**To:** design team  **Subject:** kick-off, Wi-Fi camera rover toy

Our retail partners want a four-wheeled toy rover that children from eight years drive from a phone or tablet while it sends live video. It will be used at home, on hard floors and carpet with lint and hair. We plan 50,000 a year.

**Targets**
- Fits the shelf box: at most 225 mm long, 245 wide and 130 high. At most 1.0 kg.
- At least 0.3 m/s. It must turn on the spot in a hallway, at tyre friction up to 0.9, and cross a 10 mm door strip.
- Live picture of 640 x 480, also in a dark room. The view tilts from level to at least 35 degrees up, by remote control, so that it can see faces.
- 40 m of radio reach indoors.
- Runs 2 hours at 5 W from a 3.7 V supply. Charges within 5 hours from our standard 5 V lead, which has a 3.5 x 1.35 mm barrel plug.

**Abuse and safety**
- Children will ram it into walls, drop it from a 0.7 m table and step on it: take 200 N on the roof or on any one wheel.
- It must pass the toy safety standards EN 71-1 and EN 62115. The energy store may be reached only with a tool, but must be replaceable.

**Cost**
Factory cost at most 28 US dollars, packed, with tooling spread over three years. Where two solutions both work, take the one with fewer different parts.

Processes and suppliers are open.

The designer's answer:

### What the floor asks of the wheels

I size the drive at the 1.0 kg limit, or 2.45 N a wheel. With a 120 mm wheelbase and 174 mm between tyre centres, a turn on the spot drags every tyre sideways. Balancing the moments leaves 0.57 of each tyre's friction to be supplied by the drive: 2 x 0.57 x 2.45 N x 0.041 m = 0.114 N m a side at a friction of 1, or 0.103 N m at 0.9. Straight running takes far less, so the turn sizes the gears and the speed sizes the ratio.

Tyres of 82 mm put the axles 41 mm up and leave room for a belly 12 mm above the floor.

### Steering and drive layout

| Choice | Option | Verdict |
|---|---|---|
| Steering | Pivoting front wheels | An 82 x 38 wheel turned 25° reaches 41 sin 25° + 19 cos 25° = 35 mm inboard instead of 19. It takes the gearbox's room and can't turn on the spot |
| | **One side run against the other** | No steering parts; needs torque |
| Motors | One per wheel | Two more motors and bridges, six more compound gears |
| | **One per side, geared to both wheels** | Six plain idlers instead |
| View | Hobby servo | Needs power to hold its angle |
| | **Micro motor, worm and slipping clutch** | Holds unpowered; no end switches |

The cost aim settles the motors and makes both gearboxes the same unit, one turned half round. For the view it favours the servo, which needs fewer different parts, and there the aim is missed: the model still has the micro motor, its gears and the clutch, for an angle that holds without power, which the brief doesn't ask for. Before release a hobby servo must replace them. Its room beside the ball, its seat, its coupling to the head and its holding power within the 5 W have yet to be worked out.

### From 13,000 rpm to walking pace

A 130-size motor drives three 3:1 stages and a last one of 50:12, together 112.5:1. Five equal 50-tooth gears at 30 mm centres span the wheelbase, so both wheels of a side turn the same way.

| Axis | Needs | Has |
|---|---|---|
| Drive, each side | 0.103 N m | (1.0 − 0.15 A) x 0.155 N m/A = 0.131 N m |
| Camera tilt | about 0.01 N m, mostly drag | clutch slips at about 0.027 N m |

The bridges limit each motor to 1 A. One 3:1 stage fewer would give about 0.044 N m, and the rover would not turn. Much more torque isn't wanted either: at about 0.135 N m it may climb a wall and fall on its back, an estimate still to be tested. The drive lies only 3% below that, so the current limit may have to come down; 0.9 A would still give 0.116 N m.

At 0.131 N m the last pinion carries 0.131 / 0.015 = 8.7 N on teeth 4 mm wide: 8.7 / (4 x 0.6 x 0.25) = 15 MPa, against acetal's yield of about 60 MPa. Tooth fatigue and the shock of a child shoving the rover along have yet to be worked out.

The compound gears and idlers run on 2 mm steel pins pressed into the case. The case alone places these pins; the lid only backs their free ends.

### A foot on one wheel

Each axle is 5.9 mm thick, and the middle of the tread lies 19.1 mm outside its outer bush. At 200 N the bending stress is 200 x 19.1 / 20.3 = 188 MPa, under the roughly 300 MPa at which cold-drawn C10C yields. At the tyre's outer edge, 38.1 mm out, it is 375 MPa and the axle bends, so it needs a stronger steel or a thicker shank. The outer bush sits in a nose of the gear lid, and the nose fills a slot in the shells. Behind each gearbox, two cross ribs of the lower shell end 0.15 mm from the case. An inward blow on a wheel goes into them and not into the two screw feet.

### An eye that looks up

The camera sits in a 40 mm ball between a gear case and a stand. The worm's lead angle of 4.8° holds the angle. The full ratio is 1,296:1, so 6,000 rpm gives 28° a second.

A lug in a curved slot stops the head at 0 and 40°. There the last gear slips under a spring of 5.3 N/mm x 3.8 mm = 20 N. A foam washer adds drag, so that the head doesn't flop within the gears' backlash.

The infrared LEDs for dark rooms sit behind the two front lamp lenses. Behind the camera's own window they would shine into the picture.

### Pieces and processes at 50,000 a year

| Pieces | Material | Process | What it asks of the shape |
|---|---|---|---|
| Two shells | ABS | injection moulding | 2 mm walls, parted at z = 47 with a lap |
| Two canopies, window, lenses | PC | injection moulding | The nose overhangs, so the front canopy draws off 30° above level and the rear one straight up |
| Tyres | TPE | injection moulding | Hollow; must stretch off their core |
| Rims, wheel faces | ABS | injection moulding | Side cores for bead seats and barbs |
| Gear cases, lids, caps, head, tilt unit, cell retainer | ABS | injection moulding | Drafted walls, cored posts |
| Gears, worm | acetal (POM) | injection moulding | Spur gears draw straight; the worm parts along its axis |
| Axles | cold-heading steel C10C | cold heading, then knurled, tapped, plated | Stepped shank, 7 mm hexagon head |
| Clutch spring | spring steel | coiling | Closed ends |
| Pads, bumpers, drag washer | foam | die cutting | Flat blanks |
| Boards | FR4 | etched and reflowed | Lamp and tail boards share their lenses' slots |

At 200,000 axles a year, heading from wire wastes less steel than turning from 7 mm hexagon bar. One compound gear serves seven places: four in the drives and three in the tilt unit.

### Energy, boards and leads

Two hours at 5 W is 10 Wh. A bought 3.7 V, 3,000 mAh pouch holds 11.1 Wh. It lies low in a ribbed tray, with foam on all six sides against drops.

Also bought are the motors, sintered bushes, pins, screws, camera, Wi-Fi module, 3 dBi stub antenna, switch and charge socket. The antenna stands outside, on the right shoulder, for reach.

Every wired lead from motors, lamps, cell, switch and charge socket ends in a plug on the main board. The camera's ready-made lead leaves the head through a slit grommet on its seam, so no plug has to pass a hole, and hangs in a slack loop. The antenna's lead is long enough to plug in while the roof lies beside the body.

### Building it, and opening it again

The lower shell carries the drives, the tilt unit, the cell and the main board. Switch, cell, retainer and main board go in first, then the tilt unit, both drives, lamps and plugs, all from above. The roof follows, closed by six screws from below. Wheels come last: rim on the hexagon, one M2.5 screw, and a face that snaps in and hides it.

The price is a deep cell. It lies under the main board, which the left motor overhangs, so a new cell means taking out roof, drive, board and retainer.

### Check against the brief

| Target | Verdict |
|---|---|
| 225 x 245 x 130 mm | Met: 202 x 221 x 117, over tyres, wheel faces and antenna |
| 1.0 kg | Met by estimate: 870 g |
| 0.3 m/s | 0.37 at 3.7 V (86 rpm); about 0.30 with the cell nearly empty, so to be tested |
| Turn on the spot at 0.9 | Met by calculation: 0.089 N m at 870 g; a bridge that limits 20% early still leaves 0.100 |
| 10 mm strip | Belly clears by 2 mm before the tyres sag; climbing to be tested |
| 640 x 480, dark room | Camera meets the format; night picture to be tested, with a camera ordered without infrared filter |
| Tilt 35° | Met: 0 to 40° |
| 40 m radio reach | To be tested |
| 2 h at 5 W, 3.7 V | 11.1 Wh / 5 W = 2.2 h; steady driving with all lamps on may exceed 5 W, so to be tested |
| Charge in 5 h, given plug | Plug met; 3.0 Ah / 0.9 A = 3.3 h plus the final taper, to be tested |
| 200 N step, 0.7 m drop, ramming | Axle holds with the load at mid-tread; missed at the tyre's edge until the axle is stronger; mouldings and roof to be tested |
| Lint and hair | Closed, greased gear cases without seals; to be tested |
| EN 71-1, EN 62115 | To be tested |
| Cell behind a tool, replaceable | Met, but slow to change |
| 28 dollars | Not costed: parts, assembly, packing and tooling have yet to be added up; served by like gearboxes, the shared gear and headed axles |
| Fewer different parts | Missed in the camera tilt, where a servo would need fewer |

Other weak spots stay open: the coves over the wheels thicken the upper shell locally to almost twice the wall, so the first shots may show sink on the shoulders unless the wall is thinned from inside. A few thin ribs and gussets keep sharp roots, which need radii. After charging, the switch must be slid off and on again until the holding circuit is changed.

design.py (build123d, millimetres) builds the pieces and their assembly, and ends with product, the parts list, where each made piece names the folder of its shop programs. Its other words: bodies: what moves as one, the first standing still; joins: how the copies of a body hold; joints: a tree, each at 0 in the pose drawn; holds_by: the pair that keeps a setting, or hand, or load; stops: copies that meet at the end of a range; couples: gears, screws, belts and cables; rolls: how it runs on the floor; springs: their two ends; cables: drawn only; order: each copy with the way it comes from, and how far; show: about six seconds of the product at work; along: threaded on before the wire is fixed; yearly: how many are made in a year; spec: the ratings, loads, sizes and flows of such a product; drives: what moves each axis; tools: tool points with their payload. Part 1 of 3:

FILE: design.py
"""A four-wheel, skid-steered Wi-Fi camera toy. The nose points to -x, the left side to -y."""
import functools
import math
from bisect import bisect

from build123d import *


# ------------------------------------------------------------------ main sizes
WHEELBASE = 120
TYRE_R = 41  # over the lugs, and the height of the axles
TYRE_W = 38
TYRE_Y = 68  # inboard face of the tyres
SEAM = 47  # parting of the shells
WALL = 2
THIN = 1.6  # walls of the small mouldings
RIB = 1.1
DRAFT, CASE_DRAFT = 0.6, 1
SEAT_L, LEAD_IN = 2.8, 0.3  # length of a seat without draft, and chamfer at its mouth
COVE, ROOT, TIGHT_ROOT = 0.8, 0.5, 0.4  # radii of inside corners: between walls; at the roots of bosses and ribs, and of those that stand close
PLAY = 0.2  # between mouldings
AXLES = (-WHEELBASE / 2, WHEELBASE / 2)
SIDES = (-1, 1)  # left, right; for the shells: lower, upper
SCREW, PILOT, CLEAR, BOSS_R = 2.6, 2.1, 2.9, 2.5  # thread-forming screws
SMALL_SCREW, SMALL_PILOT, SMALL_CLEAR, SMALL_BOSS_R, CORING_R = 2.2, 1.75, 2.5, 2.2, 1.15
UP = (Align.CENTER, Align.CENTER, Align.MIN)
DOWN = (Align.CENTER, Align.CENTER, Align.MAX)

# ------------------------------------------------------------------ body
FLANK = 93  # half width between the wheels
NOSE_LINE = [(-83, 0), (-83.3, 15), (-85, 29), (-89.5, 39), (-92, 49), (-90.5, 58), (-85, 66), (-72, 76), (-50, 86), (-25, 91.5), (0, FLANK)]  # x, y at the seam
TAIL_LINE = [(98, 0), (97.5, 25), (95, 47), (88, 63), (74, 76), (51, 86), (25, 91.5), (0, FLANK)]
PAST_SEAM = 1.5  # each shell's curve starts this far beyond the seam, which gives it draft
BELLY = 12
ROOF_LINE = [(91, 0), (92, 29), (93, 42), (90.5, 55), (84.5, 68), (74, 82), (60, 90.5), (SEAM - PAST_SEAM, FLANK)]  # z, y at mid length
BELLY_LINE = [(BELLY, 0), (BELLY, 30), (13, 60), (19, 79), (33, 90.5), (SEAM + PAST_SEAM, FLANK)]
ROOF_FULLNESS = [(0, 2.4), (29, 2.5), (49, 3), (66, 2.9), (FLANK, 2.2)]  # y, power of the superellipse
BELLY_FULLNESS = [(0, 5.6), (29, 5.2), (49, 4), (66, 3.2), (FLANK, 2.2)]
WELL_Y = 65  # wall behind the tyres
WELL_X = 13.5  # ends of the side pods
ARCH_L, ARCH_H = 45.5, {1: 36, -1: 51.5}  # wheel arches: half length; height above and below the seam
LAP, LAP_H = 1, 1.5  # lap joint of the shells
LINE_W, LINE_END = 0.5, {1: 100, -1: -50}  # the fine line that runs through each lamp, over the shoulder and under the chin
BROW_R = 14  # the cove in the shoulder over each wheel
BROW_LINE = [(86, 59, -0.8), (78, 59.5, 0.3), (66, 60.5, 0.7), (54, 62, 0.7), (44, 63.5, 0.7), (35, 66, 0.7), (28, 70.5, 0.6), (23, 75.5, 0.3), (19, 81, -0.8)]  # x, y, depth
POSTS = [(x, s * y, top) for x, y, top in ((-72.5, 37, 57), (0, 77, 57), (70, 37, 62)) for s in SIDES]  # screws between the shells
POST_BORE, POST_R = 5.6, 4
BULKHEADS, BULKHEAD_TOPS = (-72, 71), (29.5, 44)  # cross ribs that back the drives beside the axles: x; height in the middle and at the ends
FIT = 0.15  # between a unit and the ribs that locate it

# ------------------------------------------------------------------ canopy
CANOPY_W = 29  # half width
CANOPY_WALL = 1.8
CANOPY_SEAM = -26
CANOPY_END, CANOPY_CORNER, CANOPY_TRIM = 84, 6, 1.6
CANOPY_SILL = (24.5, 27.5, 7)  # lower end: half width, height, corner radius
CANOPY_ROWS = [  # x, z of the foot and x, z of the crown of each section
    (-70, 22, -72, 20), (-77, 31, -83.5, 28.5), (-81, 41, -91.5, 39), (-83.5, 52, -95, 53), (-81, 64, -94, 70),
    (-73, 75, -87, 87), (-60, 83, -72, 102), (-44, 88, -51, 111), (-26, 90.5, -27, 113.5), (-5, 92, -3, 110.5),
    (18, 92, 21, 104.5), (42, 89.5, 45, 97), (64, 84.5, 67, 88.5), (79, 78, 81, 80.5), (89, 69.5, 90.5, 71)]
FRONT_STATIONS, REAR_STATIONS = (0, 25), (21, 40)
CANOPY_PULL = 30  # the front canopy and the window leave their moulds this far above -x
CHANNEL_W, CHANNEL_DEEP = 29.4, 2.2  # the canopy lies in this channel of the upper shell
EAR_T, EAR_Y, EAR_L = 2, 41, 8  # the front canopy's four ears
EARS = [(POSTS[1][0], POSTS[1][2]), (CANOPY_SEAM - 4, 80.5)]  # x of the screw, underside
ROOF_SCREWS = [(-12, 90), (36, 89.5)]  # rear canopy: x, height of the seat
WINDOW_W, WINDOW_ENDS = 23, ((-89.5, 36), (-46, 112))  # half width; x, z of its lower and its upper end
WINDOW_RISE = 0.8
WINDOW_SEAT, WINDOW_LEDGE = 0.6, 1.8  # depth and width of its rebate

# ------------------------------------------------------------------ lamps, socket, antenna
LAMP_X, LAMP_Y, LAMP_SIZE = -87.6, 49, (6.5, 20.5)  # front of the flange; width and height of the lens
TAIL_X, TAIL_SIZE = 93.3, (50, 7)
TAIL_LAMPS, TAIL_PITCH = 7, 6.5
LENS_DEEP, LENS_FLANGE, LENS_WALL = 5.8, 1.2, 1.3
SLOT_H, SLOT_OUT, SLOT_EAR = 16, 2, 3.8  # slotted ribs behind a lens: height of the slot, rib from the lens, ear past the lens
SMALL_BOARD_T = 1
JACK_X, JACK_Y, JACK_D, JACK_FLANGE = 92.5, -39.5, 6, (12, 11)
ANTENNA_AT, ANTENNA_SEAT, ANTENNA_TOP, ANTENNA_D = (-8, 46), 93.4, 117, 10
ANTENNA_HOLE, ANTENNA_PAD, ANTENNA_HEX = 6.5, 4, 8  # RP-SMA bulkhead, 1/4-36

# ------------------------------------------------------------------ wheels; heights from the tyre's inboard face
LUGS = 10  # from each shoulder
LUG_W, LUG_H, LUG_ROOT = 9.6, 1.4, 34
LUG_SHORT = (6, 11.5)  # the inboard and the outboard lugs end this far from the other side
TYRE_WALL = 2.4
BEADS = ((25.2, 1.5, 4.3), (24.5, 29, 32))  # the inboard and the outboard bead: bore radius, from, to
BEAD_GRIP, BEAD_RIB, BEAD_FLANGE = 0.55, 1, 1.45  # stretch of a bead; height of the rib and the flange between which it lies
LIP_R, LIP_TOP = 24.5, 35.4  # the sidewall's lip covers the outboard flange and meets the wheel face
FACE_R, FACE_FOOT = 24.2, 33.6
GATE_FLAT = 0.4  # a flat on the face's edge keeps the gate's vestige off the tyre's lip
FACE_LINE = [(7.2, 40), (13.5, 42.4), (19, 40.2), (FACE_R, 34.6)]  # radius, height
HUB_DISC_R, HUB_DISC_TOP = 6.6, 40.6
SPOKES = 5
SPOKE_GAP = (14.6, 27, 15, 21.5)  # the gaps between the spokes: inner and outer radius, half angles there
LEDGE_R, LEDGE_TOP = 21.8, 35.2  # a low, flat ledge closes each gap at the face's edge
RIM_WEB, RIM_BORE = 20, 23.3  # RIM_BORE: radius at the outboard mouth
SNAP_R, SNAP_T, SNAP_W, BARB, BARB_L = 23.05, 1.3, 5, 0.8, 3  # an arm under each spoke passes through the rim's web and hooks behind it
SNAP_Z, SNAP_ROOM, GUIDE_TOP = RIM_WEB - 0.1, 1.2, 32.5  # its catch, its room to bend, and the mouth of its guide in the rim
HEX, HEX_L = 7, 7
FACE_TURN, TYRE_TURN = (121, 159, 10, 40), (162, 2, 19, 8)  # left front, left rear, right front, right rear

# ------------------------------------------------------------------ drive; x along the rover, y up from the axles, z outward from the case's floor
CASE_Y = 44
CASE_FLOOR, CASE_TOP, LID_T = 1.8, 15.9, 2
CASE_R = 18.6
CASE_LINE = [(-60 - CASE_R, -CASE_R, 18), (60 + CASE_R, -CASE_R, 18), (60 + CASE_R, CASE_R, 18), (37, CASE_R, 3), (37, 36, 8), (-8.5, 36, 12), (-26, CASE_R, 6), (-60 - CASE_R, CASE_R, 18)]  # x, y, radius
MODULE, WHEEL_TEETH, PINION_TEETH, SHIFT = 0.5, 36, 12, 0.3
BIG_MODULE, BIG_TEETH = 0.6, 50
BACKLASH = 0.06  # off each tooth
WHEEL_T, COMPOUND_L, OUTPUT_L, STAGE = 2.5, 6, 8, 3.2
BIG_Z, BIG_T, BIG_HUB = 10.5, 4, 4.7
FIRST_Z = 0.8
END_PLAY = 0.25
PIN_D, PIN_L, PIN_BORE, PIN_BOSS_R = 2, 16, 2.15, 2.1
PIN_GRIP, PIN_SEAT, FUNNEL = 1.98, 2.2, 0.4  # each pin is pressed lightly into the case, which alone places it; its seat in the lid has a funnel, and room for the scatter of both mouldings
GUIDE_L, GUIDE_R = 8.5, 3.5  # a lid's sleeves slide over the case's screw posts before it meets a pin
CENTRES = MODULE * (WHEEL_TEETH + PINION_TEETH) / 2
OUTPUT_CENTRES = BIG_MODULE * ((BIG_TEETH + PINION_TEETH) / 2 + SHIFT)
DRIVE_RATIO = (WHEEL_TEETH / PINION_TEETH) ** 3 * BIG_TEETH / PINION_TEETH
LID_SCREWS = [(x, y) for x in (-45, 45) for y in (-12.9, 12.9)]
CASE_FEET, FOOT_Y, FOOT_DROP = (-9, 52), 37, CASE_R - 0.2  # FOOT_DROP: their undersides below the axles
FOOT_W, FOOT_T, FOOT_CHEEK = 8.6, 2, (1.5, 4)
NOSE_R, NOSE_TOP = 6.8, 24.2
OUTER_BUSH, INNER_BUSH = (6, 10, 10, 14, 2), (4, 8, 4, 12, 2)  # bore, outside, length, flange, its thickness
JOURNAL_PLAY, KNURL_D, AXLE_TIP, AXLE_STEPS = 0.09, 5.5, -2.6, (6, 13.6)
AXLE_END = TYRE_Y + RIM_WEB - CASE_Y
AXLE_TAP = (2.5, 7, 2.05, 8.5)  # thread and its depth, drill and its depth
MOTOR_D, MOTOR_FLATS, MOTOR_L, MOTOR_SHAFT, MOTOR_BOSS = 20.1, 15.1, 25, 2, 6.1  # 130 can
SLEEVE_L, CAP_SCREW, CAP_W = 14, 12.4, 10
PINION_Z, PINION_L = 0.3, 4

# ------------------------------------------------------------------ camera head and tilt unit; x along the rover, y up from the tilt axis, z to the left
TILT_AT = (-52, 0, 64)
TILT_POSE, TILT_RANGE = 28, 40
BALL_R, BALL_FLAT, BALL_FRONT = 20, 17, 16.5
TRUNNION_D, THRUST_D, SPIGOT_D = 8, 11, 5
CAMERA_LEAD, LEAD_HOLE = 1.8, 4  # the lead lies in a slit sleeve, in a hole that the head's seam splits, so that no plug has to pass
DRAG_D, DRAG_T, DRAG_SQUEEZED = 14.2, 1.5, 1.1  # a foam washer presses the head on its thrust shoulder with 2 N; 0.009 N m of drag hold it within the gears' backlash
CAMERA_X, CAMERA_D, CAMERA_PLUG, LENS_D, LENS_FACE = 5.5, 32, 3.5, 9, 23
KEY = 1  # depth of the flat that clocks the camera's board
BALL_SCREWS = [(9.5, -8), (9.5, 8)]
STOP_R, STOP_D = 8.8, 2.4
TILT_FLOOR, TILT_TOP = BALL_FLAT + 0.4, 35.5
TILT_LINE = [(-15.3, 15.3, 15), (-15.3, -42.5, 10), (34.4, -42.5, 5), (34.4, 3, 4), (15.3, 3, 2.5), (15.3, 15.3, 9.5)]
TILT_SCREWS = [(-8.3, -34.8), (28.3, -36.8), (15, -9.5)]
TILT_FEET, TILT_FOOT_Y, TILT_FOOT_Z = (-20, 25), -32, 12.4
STAND_FACE = BALL_FLAT + DRAG_SQUEEZED
SPACERS, SPACER_Z, SPACER_NEST = [(-9, -26), (13, -26)], 6, 3  # two tubes of the stand nest on bosses of the tilt case, and are screwed to them
CLUTCH_TEETH, CLUTCH_Z, THRUST_WASHER = 48, TILT_FLOOR + THIN + 0.4, (5.3, 10, 1)
SPRING_WIRE, SPRING_D, SPRING_COILS, SPRING_FREE, SPRING_FITTED = 0.8, 7.2, 3, 10.3, 6.5  # 20 N, so that the clutch slips at 0.027 N m
WORM_D, WORM_L, WORM_DEEP, WORM_ROOT = 6, 12, 1.1, 0.42  # pitch diameter, length, depth and root width of its groove
MICRO_D, MICRO_FLATS, MICRO_L, MICRO_SHAFT, MICRO_FRONT = 12, 10, 15, 1.5, -19  # N20 can
TILT_RATIO = WHEEL_TEETH * (WHEEL_TEETH / PINION_TEETH) ** 2 * CLUTCH_TEETH / PINION_TEETH

# ------------------------------------------------------------------ cell, switch and boards
CELL_X, CELL_T, CELL_W, CELL_L = 27, 8, 50, 61.5
PAD_SIZE, PAD_CORNER, PAD_SQUEEZED = (24, 40, 3), 3, 2.1
CELL_Z = BELLY + WALL + PAD_SQUEEZED
BUMPER_SIZE, BUMPER_CORNER, BUMPER_SQUEEZED = (26, 7, 4), 1, 2.6  # foam between each edge of the cell and its tray
TRAY_T, TRAY_TOP, TRAY_RIBS, TRAY_RIB_L = 1.5, CELL_Z + 6, (-8, 8), 5
CELL_LEADS = (-19, -17, -15)  # across the cell's end
RETAINER_Z, RETAINER_SPAN = CELL_Z + CELL_T + PAD_SQUEEZED, 62
SWITCH_AT, SWITCH_HOLES, SWITCH_TRAVEL = (76, 0, 21), 15, 3
BOARD_AT, BOARD_SIZE, BOARD_T = (30, 0, 32.5), (80, 55), 1.6
BOARD_HOLES = [(x, y) for x in (-36, 36) for y in (-21, 21)]
PH_PITCH, PH_HIGH, PH_TOP = 2, 6, 8  # JST PH; PH_TOP: height with the plug in
VH_PITCH, VH_HOLE, VH_BASE, VH_TOP = 3.96, 1.7, 3.2, 16.5  # JST VH, for the cell
SOCKETS = {  # x, y on the main board, turn, poles
    "tilt": (-35.5, -12.8, 90, 2), "left lamp": (-35.5, -4.6, 90, 3), "right lamp": (-35.5, 4.6, 90, 3),
    "right motor": (-22, 23, 0, 2), "left motor": (16, -23, 0, 2), "switch": (35.5, 12.6, 90, 2), "charge": (35.5, -12.6, 90, 2),
    "cell": (20, 22, 180, 3), "tail": (35.5, 0, 90, 5)}
WIFI_X, WIFI_ROWS, WIFI_PINS, WIFI_SIZE, HEADER_PITCH, HEADER_H = 14, 10.16, 6, (32, 24), 2.54, 8.5
KEEPER_AT, KEEPER_W = (46, 0, 49), 6  # a cross rib from the roof that keeps the Wi-Fi module in its sockets


# ================================================================== helpers
def polar(r, degrees, centre=(0, 0)):
    return centre[0] + r * math.cos(math.radians(degrees)), centre[1] + r * math.sin(math.radians(degrees))


def lerp(rows, u):
    """The value at u on a table of (u, value) rows."""
    k = min(max(bisect([r[0] for r in rows], u), 1), len(rows) - 1)
    (u0, v0), (u1, v1) = rows[k - 1], rows[k]
    return v0 + (v1 - v0) * (u - u0) / (u1 - u0)


def lean(height):
    """How far a drafted face leans over a height."""
    return abs(height) * math.tan(math.radians(DRAFT))


def block(x0, x1, y0, y1, z0, z1):
    (x0, x1), (y0, y1), (z0, z1) = sorted((x0, x1)), sorted((y0, y1)), sorted((z0, z1))
    return Solid.make_box(x1 - x0, y1 - y0, z1 - z0, Plane((x0, y0, z0)))


def rod(x, y, z0, z1, d):
    return Solid.make_cylinder(d / 2, abs(z1 - z0), Plane((x, y, min(z0, z1))))


def post(x, y, tip, root, r):
    """A drafted round post, of radius r at its tip."""
    return Solid.make_cone(r + lean(tip - root), r, abs(tip - root), Plane((x, y, root), z_dir=(0, 0, tip - root)))


def pilot(x, y, mouth, end, d):
    """A drafted hole for a thread-forming screw, d across where the screw grips."""
    return post(x, y, end, mouth + math.copysign(0.5, mouth - end), d / 2 - lean(mouth - end) + lean(min(3, abs(mouth - end))))


def blind_seat(x, y, mouth, end, d, seat):
    """A blind hole that is straight and d across for its last millimetres, and drafted from there to its mouth."""
    way, free = math.copysign(1, mouth - end), max(abs(mouth - end) - seat, 0) + 0.5
    cone = Solid.make_cone(d / 2, d / 2 + free * math.tan(math.radians(CASE_DRAFT)), free, Plane((x, y, end + way * seat), z_dir=(0, 0, way)))
    return cone + rod(x, y, end, end + way * seat, d)


def lead_in(x, y, z, d, way, size=LEAD_IN):
    """The chamfer at a hole's mouth, in a face that looks up (way 1) or down (-1)."""
    return Solid.make_cone(d / 2 + size, d / 2 - 0.1, size + 0.1, Plane((x, y, z), z_dir=(0, 0, -way)))


def pin_seat(x, y, mouth, end, d):
    """A gear pin's straight blind hole, with a funnel at its mouth."""
    return rod(x, y, mouth, end, d) + lead_in(x, y, mouth, d, math.copysign(1, mouth - end), FUNNEL)


def lid_seat(x, y, mouth, end):
    """The drafted blind hole of a lid that backs a gear pin's free end, with a funnel at its mouth."""
    return blind_seat(x, y, mouth, end, PIN_SEAT, SEAT_L) + lead_in(x, y, mouth, PIN_SEAT, math.copysign(1, mouth - end), FUNNEL)


def nest(x, y, mouth, end):
    """A socket with a lead-in, for a small screw boss that stops on its end."""
    r = SMALL_BOSS_R + PLAY / 2
    return post(x, y, end, mouth, r) + lead_in(x, y, mouth, 2 * (r + lean(mouth - end)), math.copysign(1, mouth - end))


def stub(x, y, root, tip, d):
    """A round stub with a chamfered tip."""
    edge = tip - math.copysign(LEAD_IN, tip - root)
    return Pos(x, y) * turned([(0, root), (d / 2, root), (d / 2, edge), (d / 2 - LEAD_IN, tip), (0, tip)])


def outline(corners, grow=0.0):
    """A face through corners (x, y) or (x, y, radius), grown outward."""
    with BuildSketch() as sketch:
        Polygon(*[c[:2] for c in corners], align=None)
        for c in corners:
            if len(c) > 2:
                fillet(sketch.vertices().sort_by_distance((c[0], c[1], 0))[0], c[2])
        if grow:
            offset(amount=grow, kind=Kind.INTERSECTION)
    return sketch.face()


def oblong(x0, x1, y0, y1, grow=0.0, r=0.0):
    """A rectangle between limits, grown outward."""
    with BuildSketch() as sketch:
        with Locations(((x0 + x1) / 2, (y0 + y1) / 2)):
            size = abs(x1 - x0) + 2 * grow, abs(y1 - y0) + 2 * grow
            RectangleRounded(*size, r + grow) if r else Rectangle(*size)
    return sketch.face()


def hexagon(flats):
    with BuildSketch() as sketch:
        RegularPolygon(flats / 2, 6, major_radius=False)
    return sketch.face()


def tapered(face, root, tip, angle=DRAFT):
    """A face, drawn out along z from root to tip and narrowing by its draft."""
    face = Pos(0, 0, root) * face
    return Solid.extrude_taper(face if face.normal_at().Z * (tip - root) > 0 else -face, (0, 0, tip - root), angle)


def straight(face, z0, z1):
    return Solid.extrude(Pos(0, 0, z0) * face, (0, 0, z1 - z0))


def rib(x0, x1, y0, y1, tip, root):
    """A drafted rib that has these limits at its tip."""
    return tapered(oblong(x0, x1, y0, y1, lean(tip - root)), root, tip)


def across(face, y0, y1):
    """A face in x and z, drawn out from y0 to y1."""
    return Solid.extrude(Plane.XZ.offset(-y0) * face, (0, y1 - y0, 0))


def along(face, x0, x1):
    """A face in y and z, drawn out from x0 to x1."""
    return Solid.extrude(Plane.YZ.offset(x0) * face, (x1 - x0, 0, 0))


def turned(corners, axis=Axis.Z):
    """A solid of revolution: corners are (radius, z) about z, or (x, radius) about x."""
    face = outline(corners)
    return Solid.revolve(Plane.XZ * face if axis == Axis.Z else face, 360, axis)


def level(edges, z):
    """Those edges that lie flat at that height."""
    return [edge for edge in edges if all(abs(p.Z - z) < 0.001 for p in edge.positions([0, 0.3, 1]))]


def open_slot(width, length):
    """A slot with its round end on the origin, widening a little toward +y."""
    w = width / 2
    return outline([(-w, -w, w - 0.05), (w, -w, w - 0.05), (w + lean(length + w), length), (-w - lean(length + w), length)])


# ================================================================== skin of the body
@functools.cache
def guide(name, inset):
    """A guide curve of the body as (y, value) rows from the middle to the flank, moved inward by inset."""
    points, way = {"nose": (NOSE_LINE, 1), "tail": (TAIL_LINE, -1), "roof": (ROOF_LINE, -1), "belly": (BELLY_LINE, 1)}[name]
    curve = Edge.make_spline([Vector(*p) for p in points], [Vector(0, 1), Vector(way, 0)])
    steps = [(curve.position_at(k / 400), curve.tangent_at(k / 400)) for k in range(401)]
    return [(p.Y - inset * way * t.X, p.X + inset * way * t.Y) for p, t in steps]


def superellipse(n, steps):
    """Points round the upper half of a unit superellipse."""
    ways = [(math.cos(math.pi * k / steps), abs(math.sin(math.pi * k / steps))) for k in range(steps + 1)]
    return [(c / (abs(c) ** n + s**n) ** (1 / n), s / (abs(c) ** n + s**n) ** (1 / n)) for c, s in ways]


def profile(y, side, inset=0.0, steps=24):
    """The body's side profile at y as x, z points, from the nose over the roof (side 1) or under the belly (side -1) to the tail."""
    y, mid = abs(y), SEAM - side * PAST_SEAM
    x0, x1 = lerp(guide("nose", inset), y), lerp(guide("tail", inset), y)
    high = lerp(guide("roof" if side > 0 else "belly", inset), y) - mid
    n = sum(lerp(ROOF_FULLNESS if side > 0 else BELLY_FULLNESS, abs(y + d)) for d in range(-8, 9, 2)) / 9
    return [((x0 + x1) / 2 - c * ((x1 - x0) / 2 - 0.03 * abs(high) * s), mid + high * s) for c, s in superellipse(n, steps)]


def closed_curve(points):
    """A smooth curve through points, closed by a straight line."""
    points = [Vector(p) for p in points]
    return Wire([Edge.make_spline(points, parameters=list(range(len(points)))), Edge.make_line(points[-1], points[0])])


@functools.cache
def hull(side, inset=0.0):
    """Half of the body as one solid, lofted through its side profiles, inset under its skin."""
    ys = [row[0] for row in guide("nose", inset)[:-1:22]]
    return Solid.make_loft([closed_curve([(x, y, z) for x, z in profile(y, side, inset)]) for y in [-y for y in ys[:0:-1]] + ys])


def skin_z(x, y, side, inset=0.0):
    """Height of the roof or the belly at a place."""
    return lerp(profile(y, side, inset, 200), x)


def shell_half(side):
    return block(-150, 150, -150, 150, SEAM, SEAM + side * 100)


def well(axle, hand, inset, grow=0.0):
    """Plan of the room round one tyre."""
    way = math.copysign(1, axle)
    return oblong(way * (WELL_X - inset), way * 140, hand * (WELL_Y - inset), hand * 140, grow, 2 + inset)


def well_room(axle, hand, side):
    return tapered(well(axle, hand, 0, lean(2)), SEAM - 2 * side, SEAM + 50 * side)


def well_wall(axle, hand, side):
    return tapered(well(axle, hand, WALL, lean(48)), SEAM + 48 * side, SEAM - side * 1.8) - well_room(axle, hand, side)


def arch(axle, hand, side):
    with BuildSketch() as sketch:
        with Locations((axle, SEAM)):
            Ellipse(ARCH_L, ARCH_H[side])
    return across(sketch.face(), hand * (WELL_Y - WALL / 2), hand * 135)


def seam_plan(inset):
    """The closed room's outline at the seam."""
    nose, tail = guide("nose", inset)[::16], guide("tail", inset)[::16]
    half = nose + tail[-2::-1]
    points = [Vector(x, y) for y, x in half] + [Vector(x, -y) for y, x in half[-2:0:-1]]
    return Face(Wire([Edge.make_spline(points, periodic=True)])).cut(*[well(a, h, inset) for a in AXLES for h in SIDES]).face()


def channel_plan(grow):
    """The canopy's channel, seen from above; it widens upward."""
    return tapered(oblong(-120, CANOPY_END + PLAY, -CHANNEL_W, CHANNEL_W, grow + lean(60), CANOPY_CORNER), SEAM + 60, SEAM - 4)


def channel_floor(inset):
    """All that lies under the channel's floor."""
    return across(Face(closed_curve(profile(CANOPY_W, 1, CHANNEL_DEEP + inset))), -60, 60)


def channel(grow):
    return channel_plan(grow) - channel_floor(grow)


def camera_opening():
    return channel_plan(0) & block(-130, CANOPY_SEAM + PLAY, -50, 50, 0, 150)


def sill(grow):
    """The canopy's lower end, seen from the front, opening upward."""
    w, z, r = CANOPY_SILL
    half = [(w + grow, z - grow, r + grow), (CHANNEL_W - PLAY + grow, SEAM), (CHANNEL_W + 2, SEAM + 6), (60, SEAM + 7), (60, 150)]
    return outline(half + [(-c[0], *c[1:]) for c in half[::-1]])


def holders():
    """Lamps, tail lens and charge socket: front of the flange, the way out, y, width and height of the opening, height of the slots behind it."""
    return [*[(LAMP_X, -1, s * LAMP_Y, *LAMP_SIZE, SLOT_H) for s in SIDES], (TAIL_X, 1, 0, *TAIL_SIZE, SLOT_H), (JACK_X, 1, JACK_Y, JACK_D, JACK_D, JACK_FLANGE[1])]


def holder_notches(side):
    """Half of each one's opening in a shell's wall."""
    notches = []
    for x, way, y, w, h, _ in holders():
        w, h = w / 2 + PLAY / 2, h / 2 + PLAY / 2
        r = min(w, h) - 0.1
        face = outline([(y - w - 0.15, SEAM - 3 * side), (y + w + 0.15, SEAM - 3 * side), (y + w, SEAM + h * side, r), (y - w, SEAM + h * side, r)])
        notches.append(along(face, x, x + way * 14))
    return notches


def holder_ribs(side):
    """Two slotted ribs behind each opening."""
    ribs = []
    for x, way, y, w, _, high in holders():
        back = x - way * (LENS_FLANGE + SMALL_BOARD_T + PLAY)
        for hand in SIDES:
            y0 = y + hand * (w / 2 + SLOT_OUT - RIB / 2)
            blade = rib(back - way * 4, x + way * 8, y0, y0 + hand * RIB, SEAM + side * 0.05, SEAM + side * 34)
            ribs.append(blade - rib(back, x + way * 0.05, y0 - 3, y0 + 3, SEAM + side * (high / 2 + 0.1), SEAM - side))
    return ribs


def lamp_line(hand, side):
    """The fine line that runs up and down from a lamp."""
    y = hand * LAMP_Y
    skin = across(Face(closed_curve(profile(y, side, LINE_W / 2))), y - 1, y + 1)
    return block(-100, LINE_END[side], y - LINE_W / 2, y + LINE_W / 2, SEAM + side * 5, SEAM + side * 60) - skin


def brows(deeper=0.0):
    """The coves over the four wheels."""
    coves = []
    for way in SIDES:
        centres = []
        for x, y, deep in BROW_LINE:
            at = lambda dx, dy: Vector(way * x + dx, y + dy, skin_z(way * x + dx, y + dy, 1))
            centres.append(at(0, 0) + (at(0.5, 0) - at(-0.5, 0)).cross(at(0, 0.5) - at(0, -0.5)).normalized() * (BROW_R - deep))
        path = Edge.make_spline(centres)
        planes = [Plane(path @ (k / 12), x_dir=Vector(0, 1, 1).project_to_plane(Plane((0, 0, 0), z_dir=path % (k / 12))), z_dir=path % (k / 12)) for k in range(13)]
        coves.append(Solid.make_loft([Wire.make_circle(BROW_R + deeper, plane) for plane in planes]))
    return coves + [cove.mirror(Plane.XZ) for cove in coves]


def bare_shell(side):
    """A shell with its wheel arches and the walls behind the tyres."""
    corners = [(a, h, side) for a in AXLES for h in SIDES]
    with BuildPart() as room:
        add(hull(side, WALL))
        add(Pos(0, 0, -side * (PAST_SEAM - 0.3)) * shell_half(side), mode=Mode.INTERSECT)
        add([well_wall(*c) for c in corners], mode=Mode.SUBTRACT)
        fillet([edge for edge in room.edges(Select.NEW) if (edge.center().Z - SEAM) * side > 0], WALL / 2)
        if side > 0:
            add(channel(WALL), mode=Mode.SUBTRACT)
            add(brows(WALL), mode=Mode.SUBTRACT)
        add([arch(*c) - well_wall(*c) for c in corners])
    with BuildPart() as shell:
        add(hull(side))
        add(shell_half(side), mode=Mode.INTERSECT)
        add(room.part, mode=Mode.SUBTRACT)
        add([lamp_line(h, side) for h in SIDES], mode=Mode.SUBTRACT)
    return shell.part


def screw_wells():
    """The deep wells under the six screws that close the body."""
    return [post(x, y, top - WALL, 5, POST_BORE / 2) for x, y, top in POSTS]


def floor_bosses():
    """x, y, top, radius and pilot of each screw boss on the lower shell's floor."""
    drives = [(-s * x, s * FOOT_Y, TYRE_R - FOOT_DROP) for s in SIDES for x in CASE_FEET]
    tilt = [(TILT_AT[0] + x, s * TILT_FOOT_Z, TILT_AT[2] + TILT_FOOT_Y) for s in SIDES for x in TILT_FEET]
    board = [(BOARD_AT[0] + x, y, BOARD_AT[2]) for x, y in BOARD_HOLES]
    cell = [(CELL_X + s * RETAINER_SPAN / 2, 0, RETAINER_Z) for s in SIDES]
    switch = [(SWITCH_AT[0], s * SWITCH_HOLES / 2, SWITCH_AT[2], SMALL_BOSS_R, SMALL_PILOT) for s in SIDES]
    return [(*b, BOSS_R, PILOT) for b in drives + tilt + board + cell] + switch


def bulkhead(x):
    """A rib from one drive's back to the other's, through two screw wells; a blow on a wheel goes into it."""
    (low, high), end = BULKHEAD_TOPS, CASE_Y - CASE_FLOOR - FIT - lean(BULKHEAD_TOPS[1] - BULKHEAD_TOPS[0])
    half = [(end + 1, 0), (end + 1, high - 2.5), (end - 0.5, high), (32, high), (28.5, low)]
    return rib(x - RIB / 2, x + RIB / 2, -end, end, high, 5) & along(outline(half + [(-y, z) for y, z in half[::-1]]), x - 2, x + 2)


def foot_seat(x, y, top):
    """Two gussets on a boss, whose ears take a foot between them."""
    w, ear = FOOT_W / 2 + FIT, top + 2.5
    half = [(w, top - 0.1), (w + 0.05, ear - 0.6), (w + 0.6, ear), (w + 0.6, ear + 1)]
    return rib(x - w - THIN, x + w + THIN, y - RIB / 2, y + RIB / 2, ear, 5) - across(outline([(x + u, z) for u, z in half] + [(x - u, z) for u, z in half[::-1]]), y - 2, y + 2)


def cell_tray():
    """A ribbed wall all round the cell and its bumpers, with a notch for the leads."""
    w, d = CELL_W / 2 + BUMPER_SQUEEZED, CELL_L / 2 + BUMPER_SQUEEZED
    plan = lambda grow: oblong(CELL_X - w, CELL_X + w, -d, d, grow, 1)
    with BuildPart() as walls:
        add(tapered(plan(TRAY_T + lean(TRAY_TOP - 5)), 5, TRAY_TOP))
        for u in TRAY_RIBS:
            add(rib(CELL_X + u - RIB / 2, CELL_X + u + RIB / 2, -d - TRAY_T - TRAY_RIB_L, d + TRAY_T + TRAY_RIB_L, TRAY_TOP - 1, 5))
            add(rib(CELL_X - w - TRAY_T - TRAY_RIB_L, CELL_X + w + TRAY_T + TRAY_RIB_L, u - RIB / 2, u + RIB / 2, TRAY_TOP - 1, 5))
        add(tapered(plan(lean(BUMPER_SIZE[1] / 2)), TRAY_TOP, 5), mode=Mode.SUBTRACT)
        add(rib(CELL_X - CELL_LEADS[0] + 1.5, CELL_X - CELL_LEADS[-1] - 1.5, d - 1, d + 3, CELL_Z + 2, TRAY_TOP + 1), mode=Mode.SUBTRACT)
    return walls.part


def nose_slots(side):
    """Room for the gear lids' noses in the walls behind the tyres."""
    w = NOSE_R + PLAY / 2
    face = open_slot(2 * w, 12) if side < 0 else outline([(-w - 0.1, 0), (w + 0.1, 0), (w, w, 1), (-w, w, 1)])
    return [across(Pos(a, TYRE_R) * face, h * (WELL_Y - 3), h * (WELL_Y + 2)) for a in AXLES for h in SIDES]


def switch_slot():
    return straight(oblong(SWITCH_AT[0] - 2, SWITCH_AT[0] + 2, -2 - SWITCH_TRAVEL / 2, 2 + SWITCH_TRAVEL / 2, r=0.6), 5, SWITCH_AT[2] - 2)


def make_lower_shell():
    within = hull(-1, WALL / 2).fuse(block(-80, 80, -82, 82, SEAM - 8, 80))
    on_tray = [boss for boss in floor_bosses()[:4] if boss[0] > 0]  # the tray's wall backs these two
    with BuildPart() as inside:
        add([post(x, y, top, 5, POST_R) for x, y, top in POSTS])
        add([post(x, y, top, 5, r) for x, y, top, r, d in floor_bosses() if (x, y, top, r, d) not in on_tray])
        add([cell_tray(), *[bulkhead(x) for x in BULKHEADS]])
        for x in TILT_FEET:  # the cheeks of the tilt unit straddle these
            add(rib(TILT_AT[0] + x - RIB / 2, TILT_AT[0] + x + RIB / 2, FIT - TILT_FLOOR, STAND_FACE - FIT, TILT_AT[2] + TILT_FOOT_Y - 0.2, 5))
        add(within, mode=Mode.INTERSECT)
    with BuildPart() as blades:
        add([post(x, y, top, 5, r) for x, y, top, r, _ in on_tray])
        add([*holder_ribs(-1), *[foot_seat(x, y, top) for x, y, top, *_ in floor_bosses()[:8] if x > BULKHEADS[0]]])
        add(within, mode=Mode.INTERSECT)
    with BuildPart() as lip:
        add(straight(seam_plan(LAP + 0.1), SEAM - 0.3, SEAM + LAP_H))
        add(straight(seam_plan(WALL - 0.05), SEAM - 1, SEAM + 3), mode=Mode.SUBTRACT)
        add([block(x - way * 6, x + way * 9, y - w / 2 - 4, y + w / 2 + 4, SEAM - 1, SEAM + 3) for x, way, y, w, *_ in holders()], mode=Mode.SUBTRACT)
        add(block(-100, -70, -CHANNEL_W - WALL - 1, CHANNEL_W + WALL + 1, SEAM - 1, SEAM + 3), mode=Mode.SUBTRACT)
    with BuildPart() as shell:
        add(bare_shell(-1))
        add(lip.part)
        add([along(sill(PLAY), -100, -76), *holder_notches(-1)], mode=Mode.SUBTRACT)
        add(nose_slots(-1), mode=Mode.SUBTRACT)
        add(inside.part)
        fillet(shell.edges(Select.NEW), TIGHT_ROOT)
        add(blades.part)
        add([*screw_wells(), switch_slot()], mode=Mode.SUBTRACT)
        add([rod(x, y, top - 3, top + 1, CLEAR) for x, y, top in POSTS], mode=Mode.SUBTRACT)
        add([pilot(x, y, top, skin_z(x, y, -1, WALL), d) for x, y, top, _, d in floor_bosses()], mode=Mode.SUBTRACT)
    return shell.part


def roof_bosses():
    """x, y and lower end of each screw boss under the roof."""
    return [(x, y, top + EAR_T * (x == EARS[0][0])) for x, y, top in POSTS] + [(EARS[1][0], s * POSTS[1][1], EARS[1][1] + EAR_T) for s in SIDES]


def make_upper_shell():
    under = ANTENNA_SEAT - ANTENNA_PAD
    with BuildPart() as inside:
        add(holder_ribs(1))
        add([post(x, y, z, 100, BOSS_R) for x, y, z in roof_bosses()])
        add(post(*ANTENNA_AT, under - 1.5, 100, 6.2))
        add([rib(x - a / 2, x + a / 2, y - b / 2, y + b / 2, z, skin_z(x, CANOPY_W, 1, CHANNEL_DEEP + WALL / 2)) for x, y, z in [KEEPER_AT] for a, b in ((KEEPER_W, RIB), (RIB, KEEPER_W))])
        add(hull(1, WALL / 2), mode=Mode.INTERSECT)
    with BuildPart() as shell:
        add(bare_shell(1))
        add(brows(), mode=Mode.SUBTRACT)
        add(channel(0), mode=Mode.SUBTRACT)
        add(camera_opening(), mode=Mode.SUBTRACT)
        add(straight(seam_plan(LAP), SEAM - 1, SEAM + LAP_H + PLAY), mode=Mode.SUBTRACT)
        add([*holder_notches(1), *nose_slots(1)], mode=Mode.SUBTRACT)
        add(inside.part)
        fillet([edge for edge in shell.edges(Select.NEW) if edge.is_closed], ROOT)
        add([pilot(x, y, z, skin_z(x, y, 1, WALL) - 0.3, PILOT) for x, y, z in roof_bosses()], mode=Mode.SUBTRACT)
        add(post(*ANTENNA_AT, ANTENNA_SEAT, under, 6))  # seats for the antenna, whose socket a hexagon keeps from turning, and for the rear canopy
        add([rod(*ANTENNA_AT, 80, 100, ANTENNA_HOLE), tapered(Pos(*ANTENNA_AT) * hexagon(ANTENNA_HEX + PLAY + 0.05), under - 2, under)], mode=Mode.SUBTRACT)
        for x, z in ROOF_SCREWS:
            add(post(x, 0, z, z - 3.6, 3.2))
            add(rod(x, 0, z - 5, z + 1, CLEAR), mode=Mode.SUBTRACT)
    return shell.part


# ================================================================== canopy
@functools.cache
def canopy_body(inset, stations):
    """The canopy as one solid between two of its 41 stations, inset under its skin, with skirts that reach into the body."""
    feet, crowns = (Edge.make_spline([Vector(r[i], 0, r[i + 1]) for r in CANOPY_ROWS], parameters=list(range(len(CANOPY_ROWS)))) for i in (0, 2))
    slope, wires = math.tan(math.radians(2)), []
    for k in range(stations[0], stations[1] + 1):
        foot, crown = (Vector(c.geom_adaptor().Value(k / 40 * (len(CANOPY_ROWS) - 1))) for c in (feet, crowns))
        out, high = (crown - foot).normalized(), (crown - foot).length
        sink = 1 + 3.5 * math.exp(-high / 9)  # a low section starts under its foot, so that its edge stays round
        tall, deep = high + sink - inset, 16 * math.tanh(0.2 + high / 9) + inset / 2
        arc = [foot + out * (tall * s - sink) + Vector(0, c * (CANOPY_W - inset - slope * tall * s), 0) for c, s in superellipse(2.4, 16)]
        hems = [arc[i] - out * deep + Vector(0, way * slope * deep, 0) for i, way in ((0, 1), (-1, -1))]
        step = (arc[1] - arc[0]).length
        ways = [(arc[0] - hems[0]).normalized() * min(step, tall / 5), (hems[1] - arc[-1]).normalized() * min(step, tall / 5)]
        crest = Edge.make_spline(arc, ways, parameters=list(range(17)), scale=False)
        wires.append(Wire([Edge.make_line(hems[0], arc[0]), crest, Edge.make_line(arc[-1], hems[1]), Edge.make_line(hems[1], hems[0])]))
    return Solid.make_loft(wires)


def canopy_front():
    """What lies before the front canopy's hem, which steps back at each ear."""
    (x0, z0), (_, z1) = EARS
    front, back = x0 - EAR_L / 2 - 0.5, x0 + EAR_L / 2 - 0.3
    hem = [(-71, 15), (-77, 31), (-81, 40), (-81.5, SEAM), (front, SEAM + 2), (front, z0), (back, z0), (back, 72), (-60, z1), (CANOPY_SEAM, z1)]
    return across(outline(hem + [(CANOPY_SEAM, 160), (-160, 160), (-160, 15)]), -70, 70) & along(sill(0), -170, 0)


def window_prism(grow, way=1):
    """The camera window's outline, drawn out along its pull; it narrows outward (way 1) or inward (-1)."""
    out = Vector(-math.cos(math.radians(CANOPY_PULL)), 0, math.sin(math.radians(CANOPY_PULL)))
    low, top = (Vector(x, 0, z) for x, z in WINDOW_ENDS)
    plane = Plane((low + top) / 2 - out * 12, x_dir=(0, 1, 0), z_dir=out)
    half = abs((top - low).dot(plane.y_dir)) / 2
    with BuildSketch() as sketch:
        RectangleRounded(2 * (WINDOW_W + grow), 2 * (half + grow), WINDOW_W + grow - 2)
    return plane * (tapered(sketch.face(), 0, 45) if way > 0 else tapered(offset(sketch.face(), lean(45)).face(), 45, 0))


def window_line(prism):
    """The line that a window's prism draws on the canopy's skin."""
    return (canopy_body(0, FRONT_STATIONS) & prism).faces().sort_by(SortBy.AREA)[-1].outer_wire()


def window_cone(prism):
    """That line, drawn in toward the camera: it cuts the wall square, and leaves no feather edge."""
    apex, out = Vector(TILT_AT), Vector(-math.cos(math.radians(CANOPY_PULL)), 0, math.sin(math.radians(CANOPY_PULL)))
    rays = [p - apex for p in window_line(prism).positions([k / 80 for k in range(80)])]
    return Solid.make_loft([Wire([Edge.make_spline([apex + ray * far / ray.dot(out) for ray in rays], periodic=True)]) for far in (10, 60)], ruled=True)


def make_front_canopy():
    with BuildPart() as canopy:
        add(canopy_body(0, FRONT_STATIONS))
        for x, z in EARS:
            for s in SIDES:
                add(block(x - EAR_L / 2, x + EAR_L / 2 + 1, s * (CANOPY_W - 1), s * EAR_Y, z - 1, z + EAR_T))
                add(straight(Pos(x, s * POSTS[1][1]) * Rot(0, 0, 90) * open_slot(CLEAR, 8), z - 2, z + 3), mode=Mode.SUBTRACT)
        add(canopy_front(), mode=Mode.INTERSECT)
        add(canopy_body(CANOPY_WALL, (0, FRONT_STATIONS[1] + 1)), mode=Mode.SUBTRACT)
        add(window_cone(window_prism(0, -1)) - canopy_body(WINDOW_SEAT, FRONT_STATIONS), mode=Mode.SUBTRACT)
        add(window_cone(window_prism(-WINDOW_LEDGE)), mode=Mode.SUBTRACT)
    return canopy.part


def make_camera_window():
    with BuildPart() as window:
        add(canopy_body(-WINDOW_RISE, FRONT_STATIONS))
        add(window_prism(0.1), mode=Mode.INTERSECT)
        add(canopy_body(WINDOW_SEAT - 0.05, (0, FRONT_STATIONS[1] + 1)), mode=Mode.SUBTRACT)
        add(window_cone(window_prism(0.1)), mode=Mode.INTERSECT)
    return window.part


def canopy_rear():
    """The rear canopy's outline, seen from above; toward the tail it trims the flat hem to a land."""
    half = [(CANOPY_SEAM + PLAY, CANOPY_W + 1), (CANOPY_END - 40, CANOPY_W + 1), (CANOPY_END, CANOPY_W - CANOPY_TRIM, CANOPY_CORNER)]
    return tapered(outline([(x, -y, *r) for x, y, *r in half] + half[::-1], lean(15)), 60, 130)


def make_rear_canopy():
    with BuildPart() as bosses:
        add([post(x, 0, z, 120, BOSS_R) for x, z in ROOF_SCREWS])
        add(canopy_body(CANOPY_WALL / 2, REAR_STATIONS), mode=Mode.INTERSECT)
    with BuildPart() as canopy:
        add(canopy_body(0, REAR_STATIONS))
        add(canopy_rear(), mode=Mode.INTERSECT)
        add(channel_floor(-PLAY), mode=Mode.SUBTRACT)
        add(canopy_body(CANOPY_WALL, (REAR_STATIONS[0] - 1, 40)), mode=Mode.SUBTRACT)
        add(bosses.part)
        crown = [row[2:] for row in CANOPY_ROWS[8:]]
        add([pilot(x, 0, z, lerp(crown, x) - CANOPY_WALL - 0.3, PILOT) for x, z in ROOF_SCREWS], mode=Mode.SUBTRACT)
    return canopy.part


# ================================================================== lenses; z points out of the body, from the flange's front
def lens(size, crown_r):
    w, h = size
    with BuildPart() as part:
        add(tapered(oblong(-w / 2, w / 2, -h / 2, h / 2, r=min(size) / 2 - 0.05), 0, LENS_DEEP + 1, 1))
        with Locations(Location((0, 0, LENS_DEEP - crown_r), (0, 90, 0) if h > w else (90, 0, 0))):
            Cylinder(crown_r, 20, rotation=(0, 0, 90) if h > w else (0, 0, 0), mode=Mode.INTERSECT)
        fillet(part.faces().sort_by(Axis.Z)[-1].edges(), 1.7)
        add(straight(outline(slotted_plate(w, max(h / 2 + 1.2, SLOT_H / 2))), -LENS_FLANGE, 0))
        fillet([edge for face in part.faces().filter_by(Plane.XY) for hole in face.inner_wires() for edge in hole.edges()], LENS_WALL / 2)
        pocket = oblong(-w / 2, w / 2, -h / 2, h / 2, -LENS_WALL, min(size) / 2 - 0.05)  # room for the lamps
        add(tapered(pocket, -LENS_FLANGE, LENS_DEEP - 2.7, 2), mode=Mode.SUBTRACT)
        fillet(level(part.edges(Select.LAST), LENS_DEEP - 2.7), LENS_WALL / 2)
    return part.part


def slotted_plate(w, top):
    """Corners of a plate that stands between two slotted ribs, with an ear in each slot."""
    ear, neck = w / 2 + SLOT_EAR, w / 2 + SLOT_OUT - RIB / 2 - 0.3
    quarter = [(ear, SLOT_H / 2, 0.6), (neck, SLOT_H / 2), (neck, top, 1)] if top > SLOT_H / 2 else [(ear, top, 0.6)]
    half = quarter + [(-c[0], *c[1:]) for c in quarter[::-1]]
    return half + [(-c[0], -c[1], *c[2:]) for c in half]


def make_lamp_lens():
    return lens(LAMP_SIZE, 42)


def make_tail_lens():
    return lens(TAIL_SIZE, 500)


# ================================================================== wheels
def tyre_body(grow):
    """The solid tyre, grown outward for the lugs."""
    r, side = TYRE_R - LUG_H + grow, 0.7 - grow / 2
    return turned([BEADS[0][:2], (29, side, 10), (r, side, 4.5 + grow / 2), (r, TYRE_W - side, 4.5 + grow / 2), (30, TYRE_W - side, 10), (LIP_R, LIP_TOP), (LIP_R, BEADS[1][1]), (BEADS[0][0], BEADS[0][2])])


def lug(start, end):
    """One tread lug, from the sidewall at start over the shoulder to its round end."""
    with BuildPart() as part:
        add(Rot(0, 0, 180) * tyre_body(LUG_H))
        add(along(oblong(-LUG_W / 2, LUG_W / 2, start, end, r=3.5), LUG_ROOT - 1, TYRE_R + 1), mode=Mode.INTERSECT)
        add(straight(oblong(LUG_ROOT, TYRE_R + 10, -LUG_W / 2, LUG_W / 2, 0.2, 3.3), -6, TYRE_W + 6), mode=Mode.INTERSECT)
    return part.part


def tyre_air(grow=0.0):
    (r0, _, z0), (r1, z1, _) = BEADS
    r, side = TYRE_R - LUG_H - TYRE_WALL + grow, 0.7 + TYRE_WALL - grow
    return turned([(r0 - 1, z0 - grow), (29, side), (r, side, 2), (r, TYRE_W - side, 2), (30.5, TYRE_W - side, 1.5), (28.5, z1 + grow, 1.5), (r1 - 0.5, z1 + grow)])


def flange_groove():
    """Room for the rim's outboard flange, between the tyre's bead and its lip."""
    r, _, z = BEADS[1]
    return turned([(0, z), (r + BEAD_FLANGE, z, 0.5), (r + BEAD_FLANGE, FACE_FOOT + 0.1, 0.5), (0, FACE_FOOT + 0.1)])


def make_tyre():
    with BuildPart() as tyre:
        add(tyre_body(0))
        for turn, one in ((0, lug(TYRE_W + 5, LUG_SHORT[1])), (180 / LUGS, lug(-5, TYRE_W - LUG_SHORT[0]))):
            with PolarLocations(0, LUGS, turn + 180 / LUGS / 2):
                add(one)
        add([tyre_air(), flange_groove()], mode=Mode.SUBTRACT)
    return tyre.part


def face_dome(inset):
    """The dome of the wheel face, inset under its skin."""
    (r0, z0), (r1, z1), (r2, z2), (r3, z3) = FACE_LINE
    edge = (r3 - inset * 0.95, z3 - inset * 0.4)
    with BuildSketch(Plane.XZ) as half:
        with BuildLine():
            Spline((r0, z0 - inset), (r1, z1 - inset), (r2 - inset * 0.6, z2 - inset * 0.8), edge, tangents=((1, 0.2), (1, -1.5)))
            disc = [(0, z0 - inset)] if inset else [(0, HUB_DISC_TOP), (HUB_DISC_R, HUB_DISC_TOP)]
            Polyline(edge, (edge[0] + 0.05, FACE_FOOT - inset), (0, FACE_FOOT - inset), *disc, (r0, z0 - inset))
        make_face()
    return Solid.revolve(half.sketch.face(), 360, Axis.Z)


def face_windows():
    """The five gaps between the spokes of the wheel face."""
    r0, r1, a0, a1 = SPOKE_GAP
    window = outline([(*polar(r0, -a0), 1), polar(r1, -a1), polar(r1, a1), (*polar(r0, a0), 1)])
    return [Rot(0, 0, (k + 0.5) * 360 / SPOKES) * tapered(window, HUB_DISC_TOP + 3, FACE_FOOT - 1, 1) for k in range(SPOKES)]

def make_wheel_face():
    root, tip, back = FACE_FOOT + 1.9, SNAP_Z - BARB_L, SNAP_R - SNAP_T
    with BuildPart() as arm:
        add(turned([(back - 0.25, root + 1.3), (SNAP_R, root), (SNAP_R, SNAP_Z), (SNAP_R + BARB, SNAP_Z), (SNAP_R + BARB, SNAP_Z - 0.5), (SNAP_R - 0.4, tip), (back, tip)]))
        add(rib(-30, 0, -SNAP_W / 2, SNAP_W / 2, tip - 1, root + 2), mode=Mode.INTERSECT)
    with BuildPart() as hollow:
        add([face_dome(THIN), *face_windows()])
        ledge = turned([(LEDGE_R, 0), (TYRE_R, 0), (TYRE_R, LEDGE_TOP), (LEDGE_R, LEDGE_TOP)])
        add([ledge & window for window in face_windows()], mode=Mode.SUBTRACT)
    with BuildPart() as face:
        add(face_dome(0))
        add(hollow.part, mode=Mode.SUBTRACT)
        add(block(-10, 10, FACE_R - GATE_FLAT, TYRE_R, 0, TYRE_W), mode=Mode.SUBTRACT)
        with PolarLocations(0, SPOKES, 180):
            add(arm.part)
    return face.part


def snap_guide(grow, tip, root):
    """The hole that leads one snap arm through the rim's web, grown outward for its wall."""
    w = SNAP_W / 2 + 0.3 + grow
    return rib(SNAP_R - SNAP_T - SNAP_ROOM - grow, RIM_BORE + 2, -w, w, tip, root)


def make_rim():
    (r0, a, b), (r1, c, d), top, web = *BEADS, FACE_FOOT, RIM_WEB + WALL
    seat0, seat1, ledge, wide = r0 + BEAD_GRIP, r1 + BEAD_GRIP, RIM_BORE - lean(top - RIM_WEB), SNAP_R + BARB + 0.25
    inboard = [(wide + lean(RIM_WEB), 0), (seat0 + 0.5, 0), (seat0 + BEAD_FLANGE, 0.15), (seat0 + BEAD_FLANGE, a - 0.35), (seat0, a - 0.05),
               (seat0, b), (seat0 + BEAD_RIB, b + 0.2), (seat0 + BEAD_RIB, b + 1), (seat0, b + 2.5), (seat0, RIM_WEB)]
    outboard = [(seat1 - 0.2, web + 1), (seat1 - 0.2, c - 2.5), (seat1 + BEAD_RIB, c - 1), (seat1 + BEAD_RIB, c - 0.2), (seat1, c),
                (seat1, d), (seat1 + BEAD_FLANGE, d + 0.15), (seat1 + BEAD_FLANGE, top - 0.5), (seat1 + BEAD_FLANGE - 0.5, top), (RIM_BORE + LEAD_IN, top), (RIM_BORE, top - LEAD_IN)]
    with BuildPart() as guide:
        add(snap_guide(RIB, GUIDE_TOP, web - 0.5))
        add(rod(0, 0, RIM_WEB, top, 2 * RIM_BORE + 1), mode=Mode.INTERSECT)
    with BuildPart() as hole:
        add(snap_guide(0, RIM_WEB - 1, top))
        add(turned([(0, RIM_WEB - 1), (ledge, RIM_WEB - 1), (ledge, web), (RIM_BORE, top - LEAD_IN), (0, top - LEAD_IN)]), mode=Mode.INTERSECT)
    with BuildPart() as catch:  # a flat seat in the cove for each barb
        add(rib(SNAP_R - 2, wide + 1, -SNAP_W / 2 - 0.6, SNAP_W / 2 + 0.6, RIM_WEB, RIM_WEB - 2))
        add(post(0, 0, RIM_WEB, RIM_WEB - 2, wide - 0.05), mode=Mode.INTERSECT)
    with BuildPart() as rim:
        add(turned([(0, RIM_WEB), (wide, RIM_WEB), *inboard, *outboard, (ledge, web), (0, web)]))
        add(post(0, 0, RIM_WEB - HEX_L, RIM_WEB + 1, HEX / 2 + 2.1))
        with PolarLocations(0, SPOKES, 180 / SPOKES):
            add(rib(HEX / 2 + 1.5, wide + 0.6, -RIB / 2, RIB / 2, RIM_WEB - HEX_L + 2, RIM_WEB + 1))
        with PolarLocations(0, SPOKES):  # turned wrongly, the face lands on the web and stands 5 proud
            add(guide.part)
        fillet([edge for z in (RIM_WEB, web) for edge in level(rim.edges(), z) if math.hypot(*tuple(edge @ 0.5)[:2]) < r0], COVE)
        with PolarLocations(0, SPOKES):
            add([hole.part, catch.part], mode=Mode.SUBTRACT)
        add(tapered(hexagon(HEX + PLAY + 2 * lean(HEX_L)), RIM_WEB - HEX_L, RIM_WEB), mode=Mode.SUBTRACT)
        add(rod(0, 0, RIM_WEB - 1, web + 1, CLEAR), mode=Mode.SUBTRACT)
    return rim.part


def axle_profile():
    """Radius and height along the axle's shank, from the tip to the head."""
    small, knurl, big = (INNER_BUSH[0] - JOURNAL_PLAY) / 2, KNURL_D / 2, (OUTER_BUSH[0] - JOURNAL_PLAY) / 2
    a, b = AXLE_STEPS
    return [(0, AXLE_TIP), (small - 0.3, AXLE_TIP), (small, AXLE_TIP + 0.3), (small, a - 1.5), (knurl, a), (knurl, b), (big, b + 0.35), (big, AXLE_END - HEX_L)]


def make_axle():
    with BuildPart() as axle:
        add(turned(axle_profile() + [(0, AXLE_END - HEX_L)]))
        with BuildSketch(Plane.XY.offset(AXLE_END - HEX_L)):
            RegularPolygon(HEX / 2, 6, major_radius=False)
        extrude(amount=HEX_L)
        with Locations((0, 0, AXLE_END)):
            Hole(AXLE_TAP[0] / 2, AXLE_TAP[1])
            Hole(AXLE_TAP[2] / 2, AXLE_TAP[3])
    return axle.part


# ================================================================== gears
def teeth(module, count, shift=0.0):
    """An involute gear's outline, 20 degrees, with a tooth on +x."""
    pressure, pitch = math.radians(20), module * count / 2
    base, root, tip = pitch * math.cos(pressure), pitch - module * (1.25 - shift), pitch + module * (1 + shift)
    thick = module * (math.pi / 2 + 2 * shift * math.tan(pressure)) - BACKLASH
    involute = lambda a: math.tan(a) - a
    half = lambda r: math.degrees(thick / 2 / pitch + involute(pressure) - involute(math.acos(min(base / r, 1))))
    start, edges = max(base, root), []
    for k in range(count):
        at = lambda r, way, k=k: Vector(*polar(r, k * 360 / count + way * half(r)))
        flanks = [Edge.make_three_point_arc(at(start, w), at((start + tip) / 2, w), at(tip, w)) for w in SIDES]
        feet = [Edge.make_line(at(root, w), at(start, w)) for w in SIDES if start > root]
        edges += [*flanks, *feet, Edge.make_line(at(tip, -1), at(tip, 1)), Edge.make_line(at(root, 1), at(root, -1, k + 1))]
    return Face(Wire(edges))


def compound_gear(module, length):
    with BuildPart() as gear:
        extrude(teeth(MODULE, WHEEL_TEETH, -SHIFT), WHEEL_T, dir=(0, 0, 1))
        extrude(teeth(module, PINION_TEETH, SHIFT), length, dir=(0, 0, 1))
        Hole(PIN_BORE / 2)
        add([lead_in(0, 0, 0, PIN_BORE, -1), lead_in(0, 0, length, PIN_BORE, 1)], mode=Mode.SUBTRACT)
    return gear.part


def make_reduction_gear():
    return compound_gear(MODULE, COMPOUND_L)


def make_output_gear():
    return compound_gear(BIG_MODULE, OUTPUT_L)


def make_motor_pinion():
    with BuildPart() as gear:
        extrude(teeth(MODULE, PINION_TEETH, SHIFT), PINION_L, dir=(0, 0, 1))
        Hole((MOTOR_SHAFT - 0.06) / 2)
        add(lead_in(0, 0, 0, MOTOR_SHAFT - 0.06, -1), mode=Mode.SUBTRACT)
    return gear.part


def big_gear(hub_r, hub_from, hub_to, bore):
    with BuildPart() as gear:
        extrude(teeth(BIG_MODULE, BIG_TEETH), BIG_T, dir=(0, 0, 1))
        add(post(0, 0, THIN, BIG_T + 1, BIG_MODULE * BIG_TEETH / 2 - 2.3), mode=Mode.SUBTRACT)
        add([post(0, 0, end, THIN / 2, hub_r) for end in (hub_from, hub_to) if end])
        Hole(bore / 2)
        add([lead_in(0, 0, hub_from, bore, -1), lead_in(0, 0, hub_to, bore, 1)], mode=Mode.SUBTRACT)
    return gear.part


def make_idler_gear():
    return big_gear(2.4, 0, BIG_HUB, PIN_BORE)


def make_axle_gear():
    hub_end = INNER_BUSH[4] + END_PLAY - BIG_Z
    with BuildPart() as gear:
        add(big_gear(KNURL_D / 2 + THIN, hub_end, AXLE_STEPS[1] - BIG_Z, KNURL_D - 0.08))
        add(post(0, 0, AXLE_STEPS[0] - BIG_Z, hub_end - 1, KNURL_D / 2 + 0.1), mode=Mode.SUBTRACT)  # relieved beyond the knurl
    return gear.part


def make_clutch_gear():
    with BuildPart() as gear:
        extrude(teeth(MODULE, CLUTCH_TEETH, -SHIFT), WHEEL_T, dir=(0, 0, 1))
        Hole((SPIGOT_D + PLAY) / 2)
        add(lead_in(0, 0, 0, SPIGOT_D + PLAY, -1), mode=Mode.SUBTRACT)
    return gear.part


def make_worm():
    """One start, right-handed, module 0.5; its lead angle of 4.8 degrees holds the camera without power."""
    lead, tip = math.pi * MODULE, WORM_D / 2 + MODULE
    wide = WORM_ROOT / 2 + (WORM_DEEP + 0.2) * math.tan(math.radians(20))
    groove = Plane.XZ * outline([(tip - WORM_DEEP, -WORM_ROOT / 2), (tip + 0.2, -wide), (tip + 0.2, wide), (tip - WORM_DEEP, WORM_ROOT / 2)])
    turn = Solid.sweep(groove, Edge.make_helix(lead, lead, tip), is_frenet=True)
    with BuildPart() as worm:
        Cylinder(tip, WORM_L, align=UP, rotation=(0, 0, 100))
        for k in range(-1, math.ceil(WORM_L / lead) + 1):
            add(Pos(0, 0, k * lead) * turn, mode=Mode.SUBTRACT)
        Hole((MICRO_SHAFT - 0.05) / 2)
        add(lead_in(0, 0, 0, MICRO_SHAFT - 0.05, -1), mode=Mode.SUBTRACT)
    return worm.part


def meshed(at, turn, count, other, other_count):
    """The turn of a gear at other that puts a gap opposite the tooth of the gear at at."""
    way = math.degrees(math.atan2(other[1] - at[1], other[0] - at[0]))
    return (way + 180 + 180 / other_count - (turn - way) * count / other_count) % (360 / other_count)
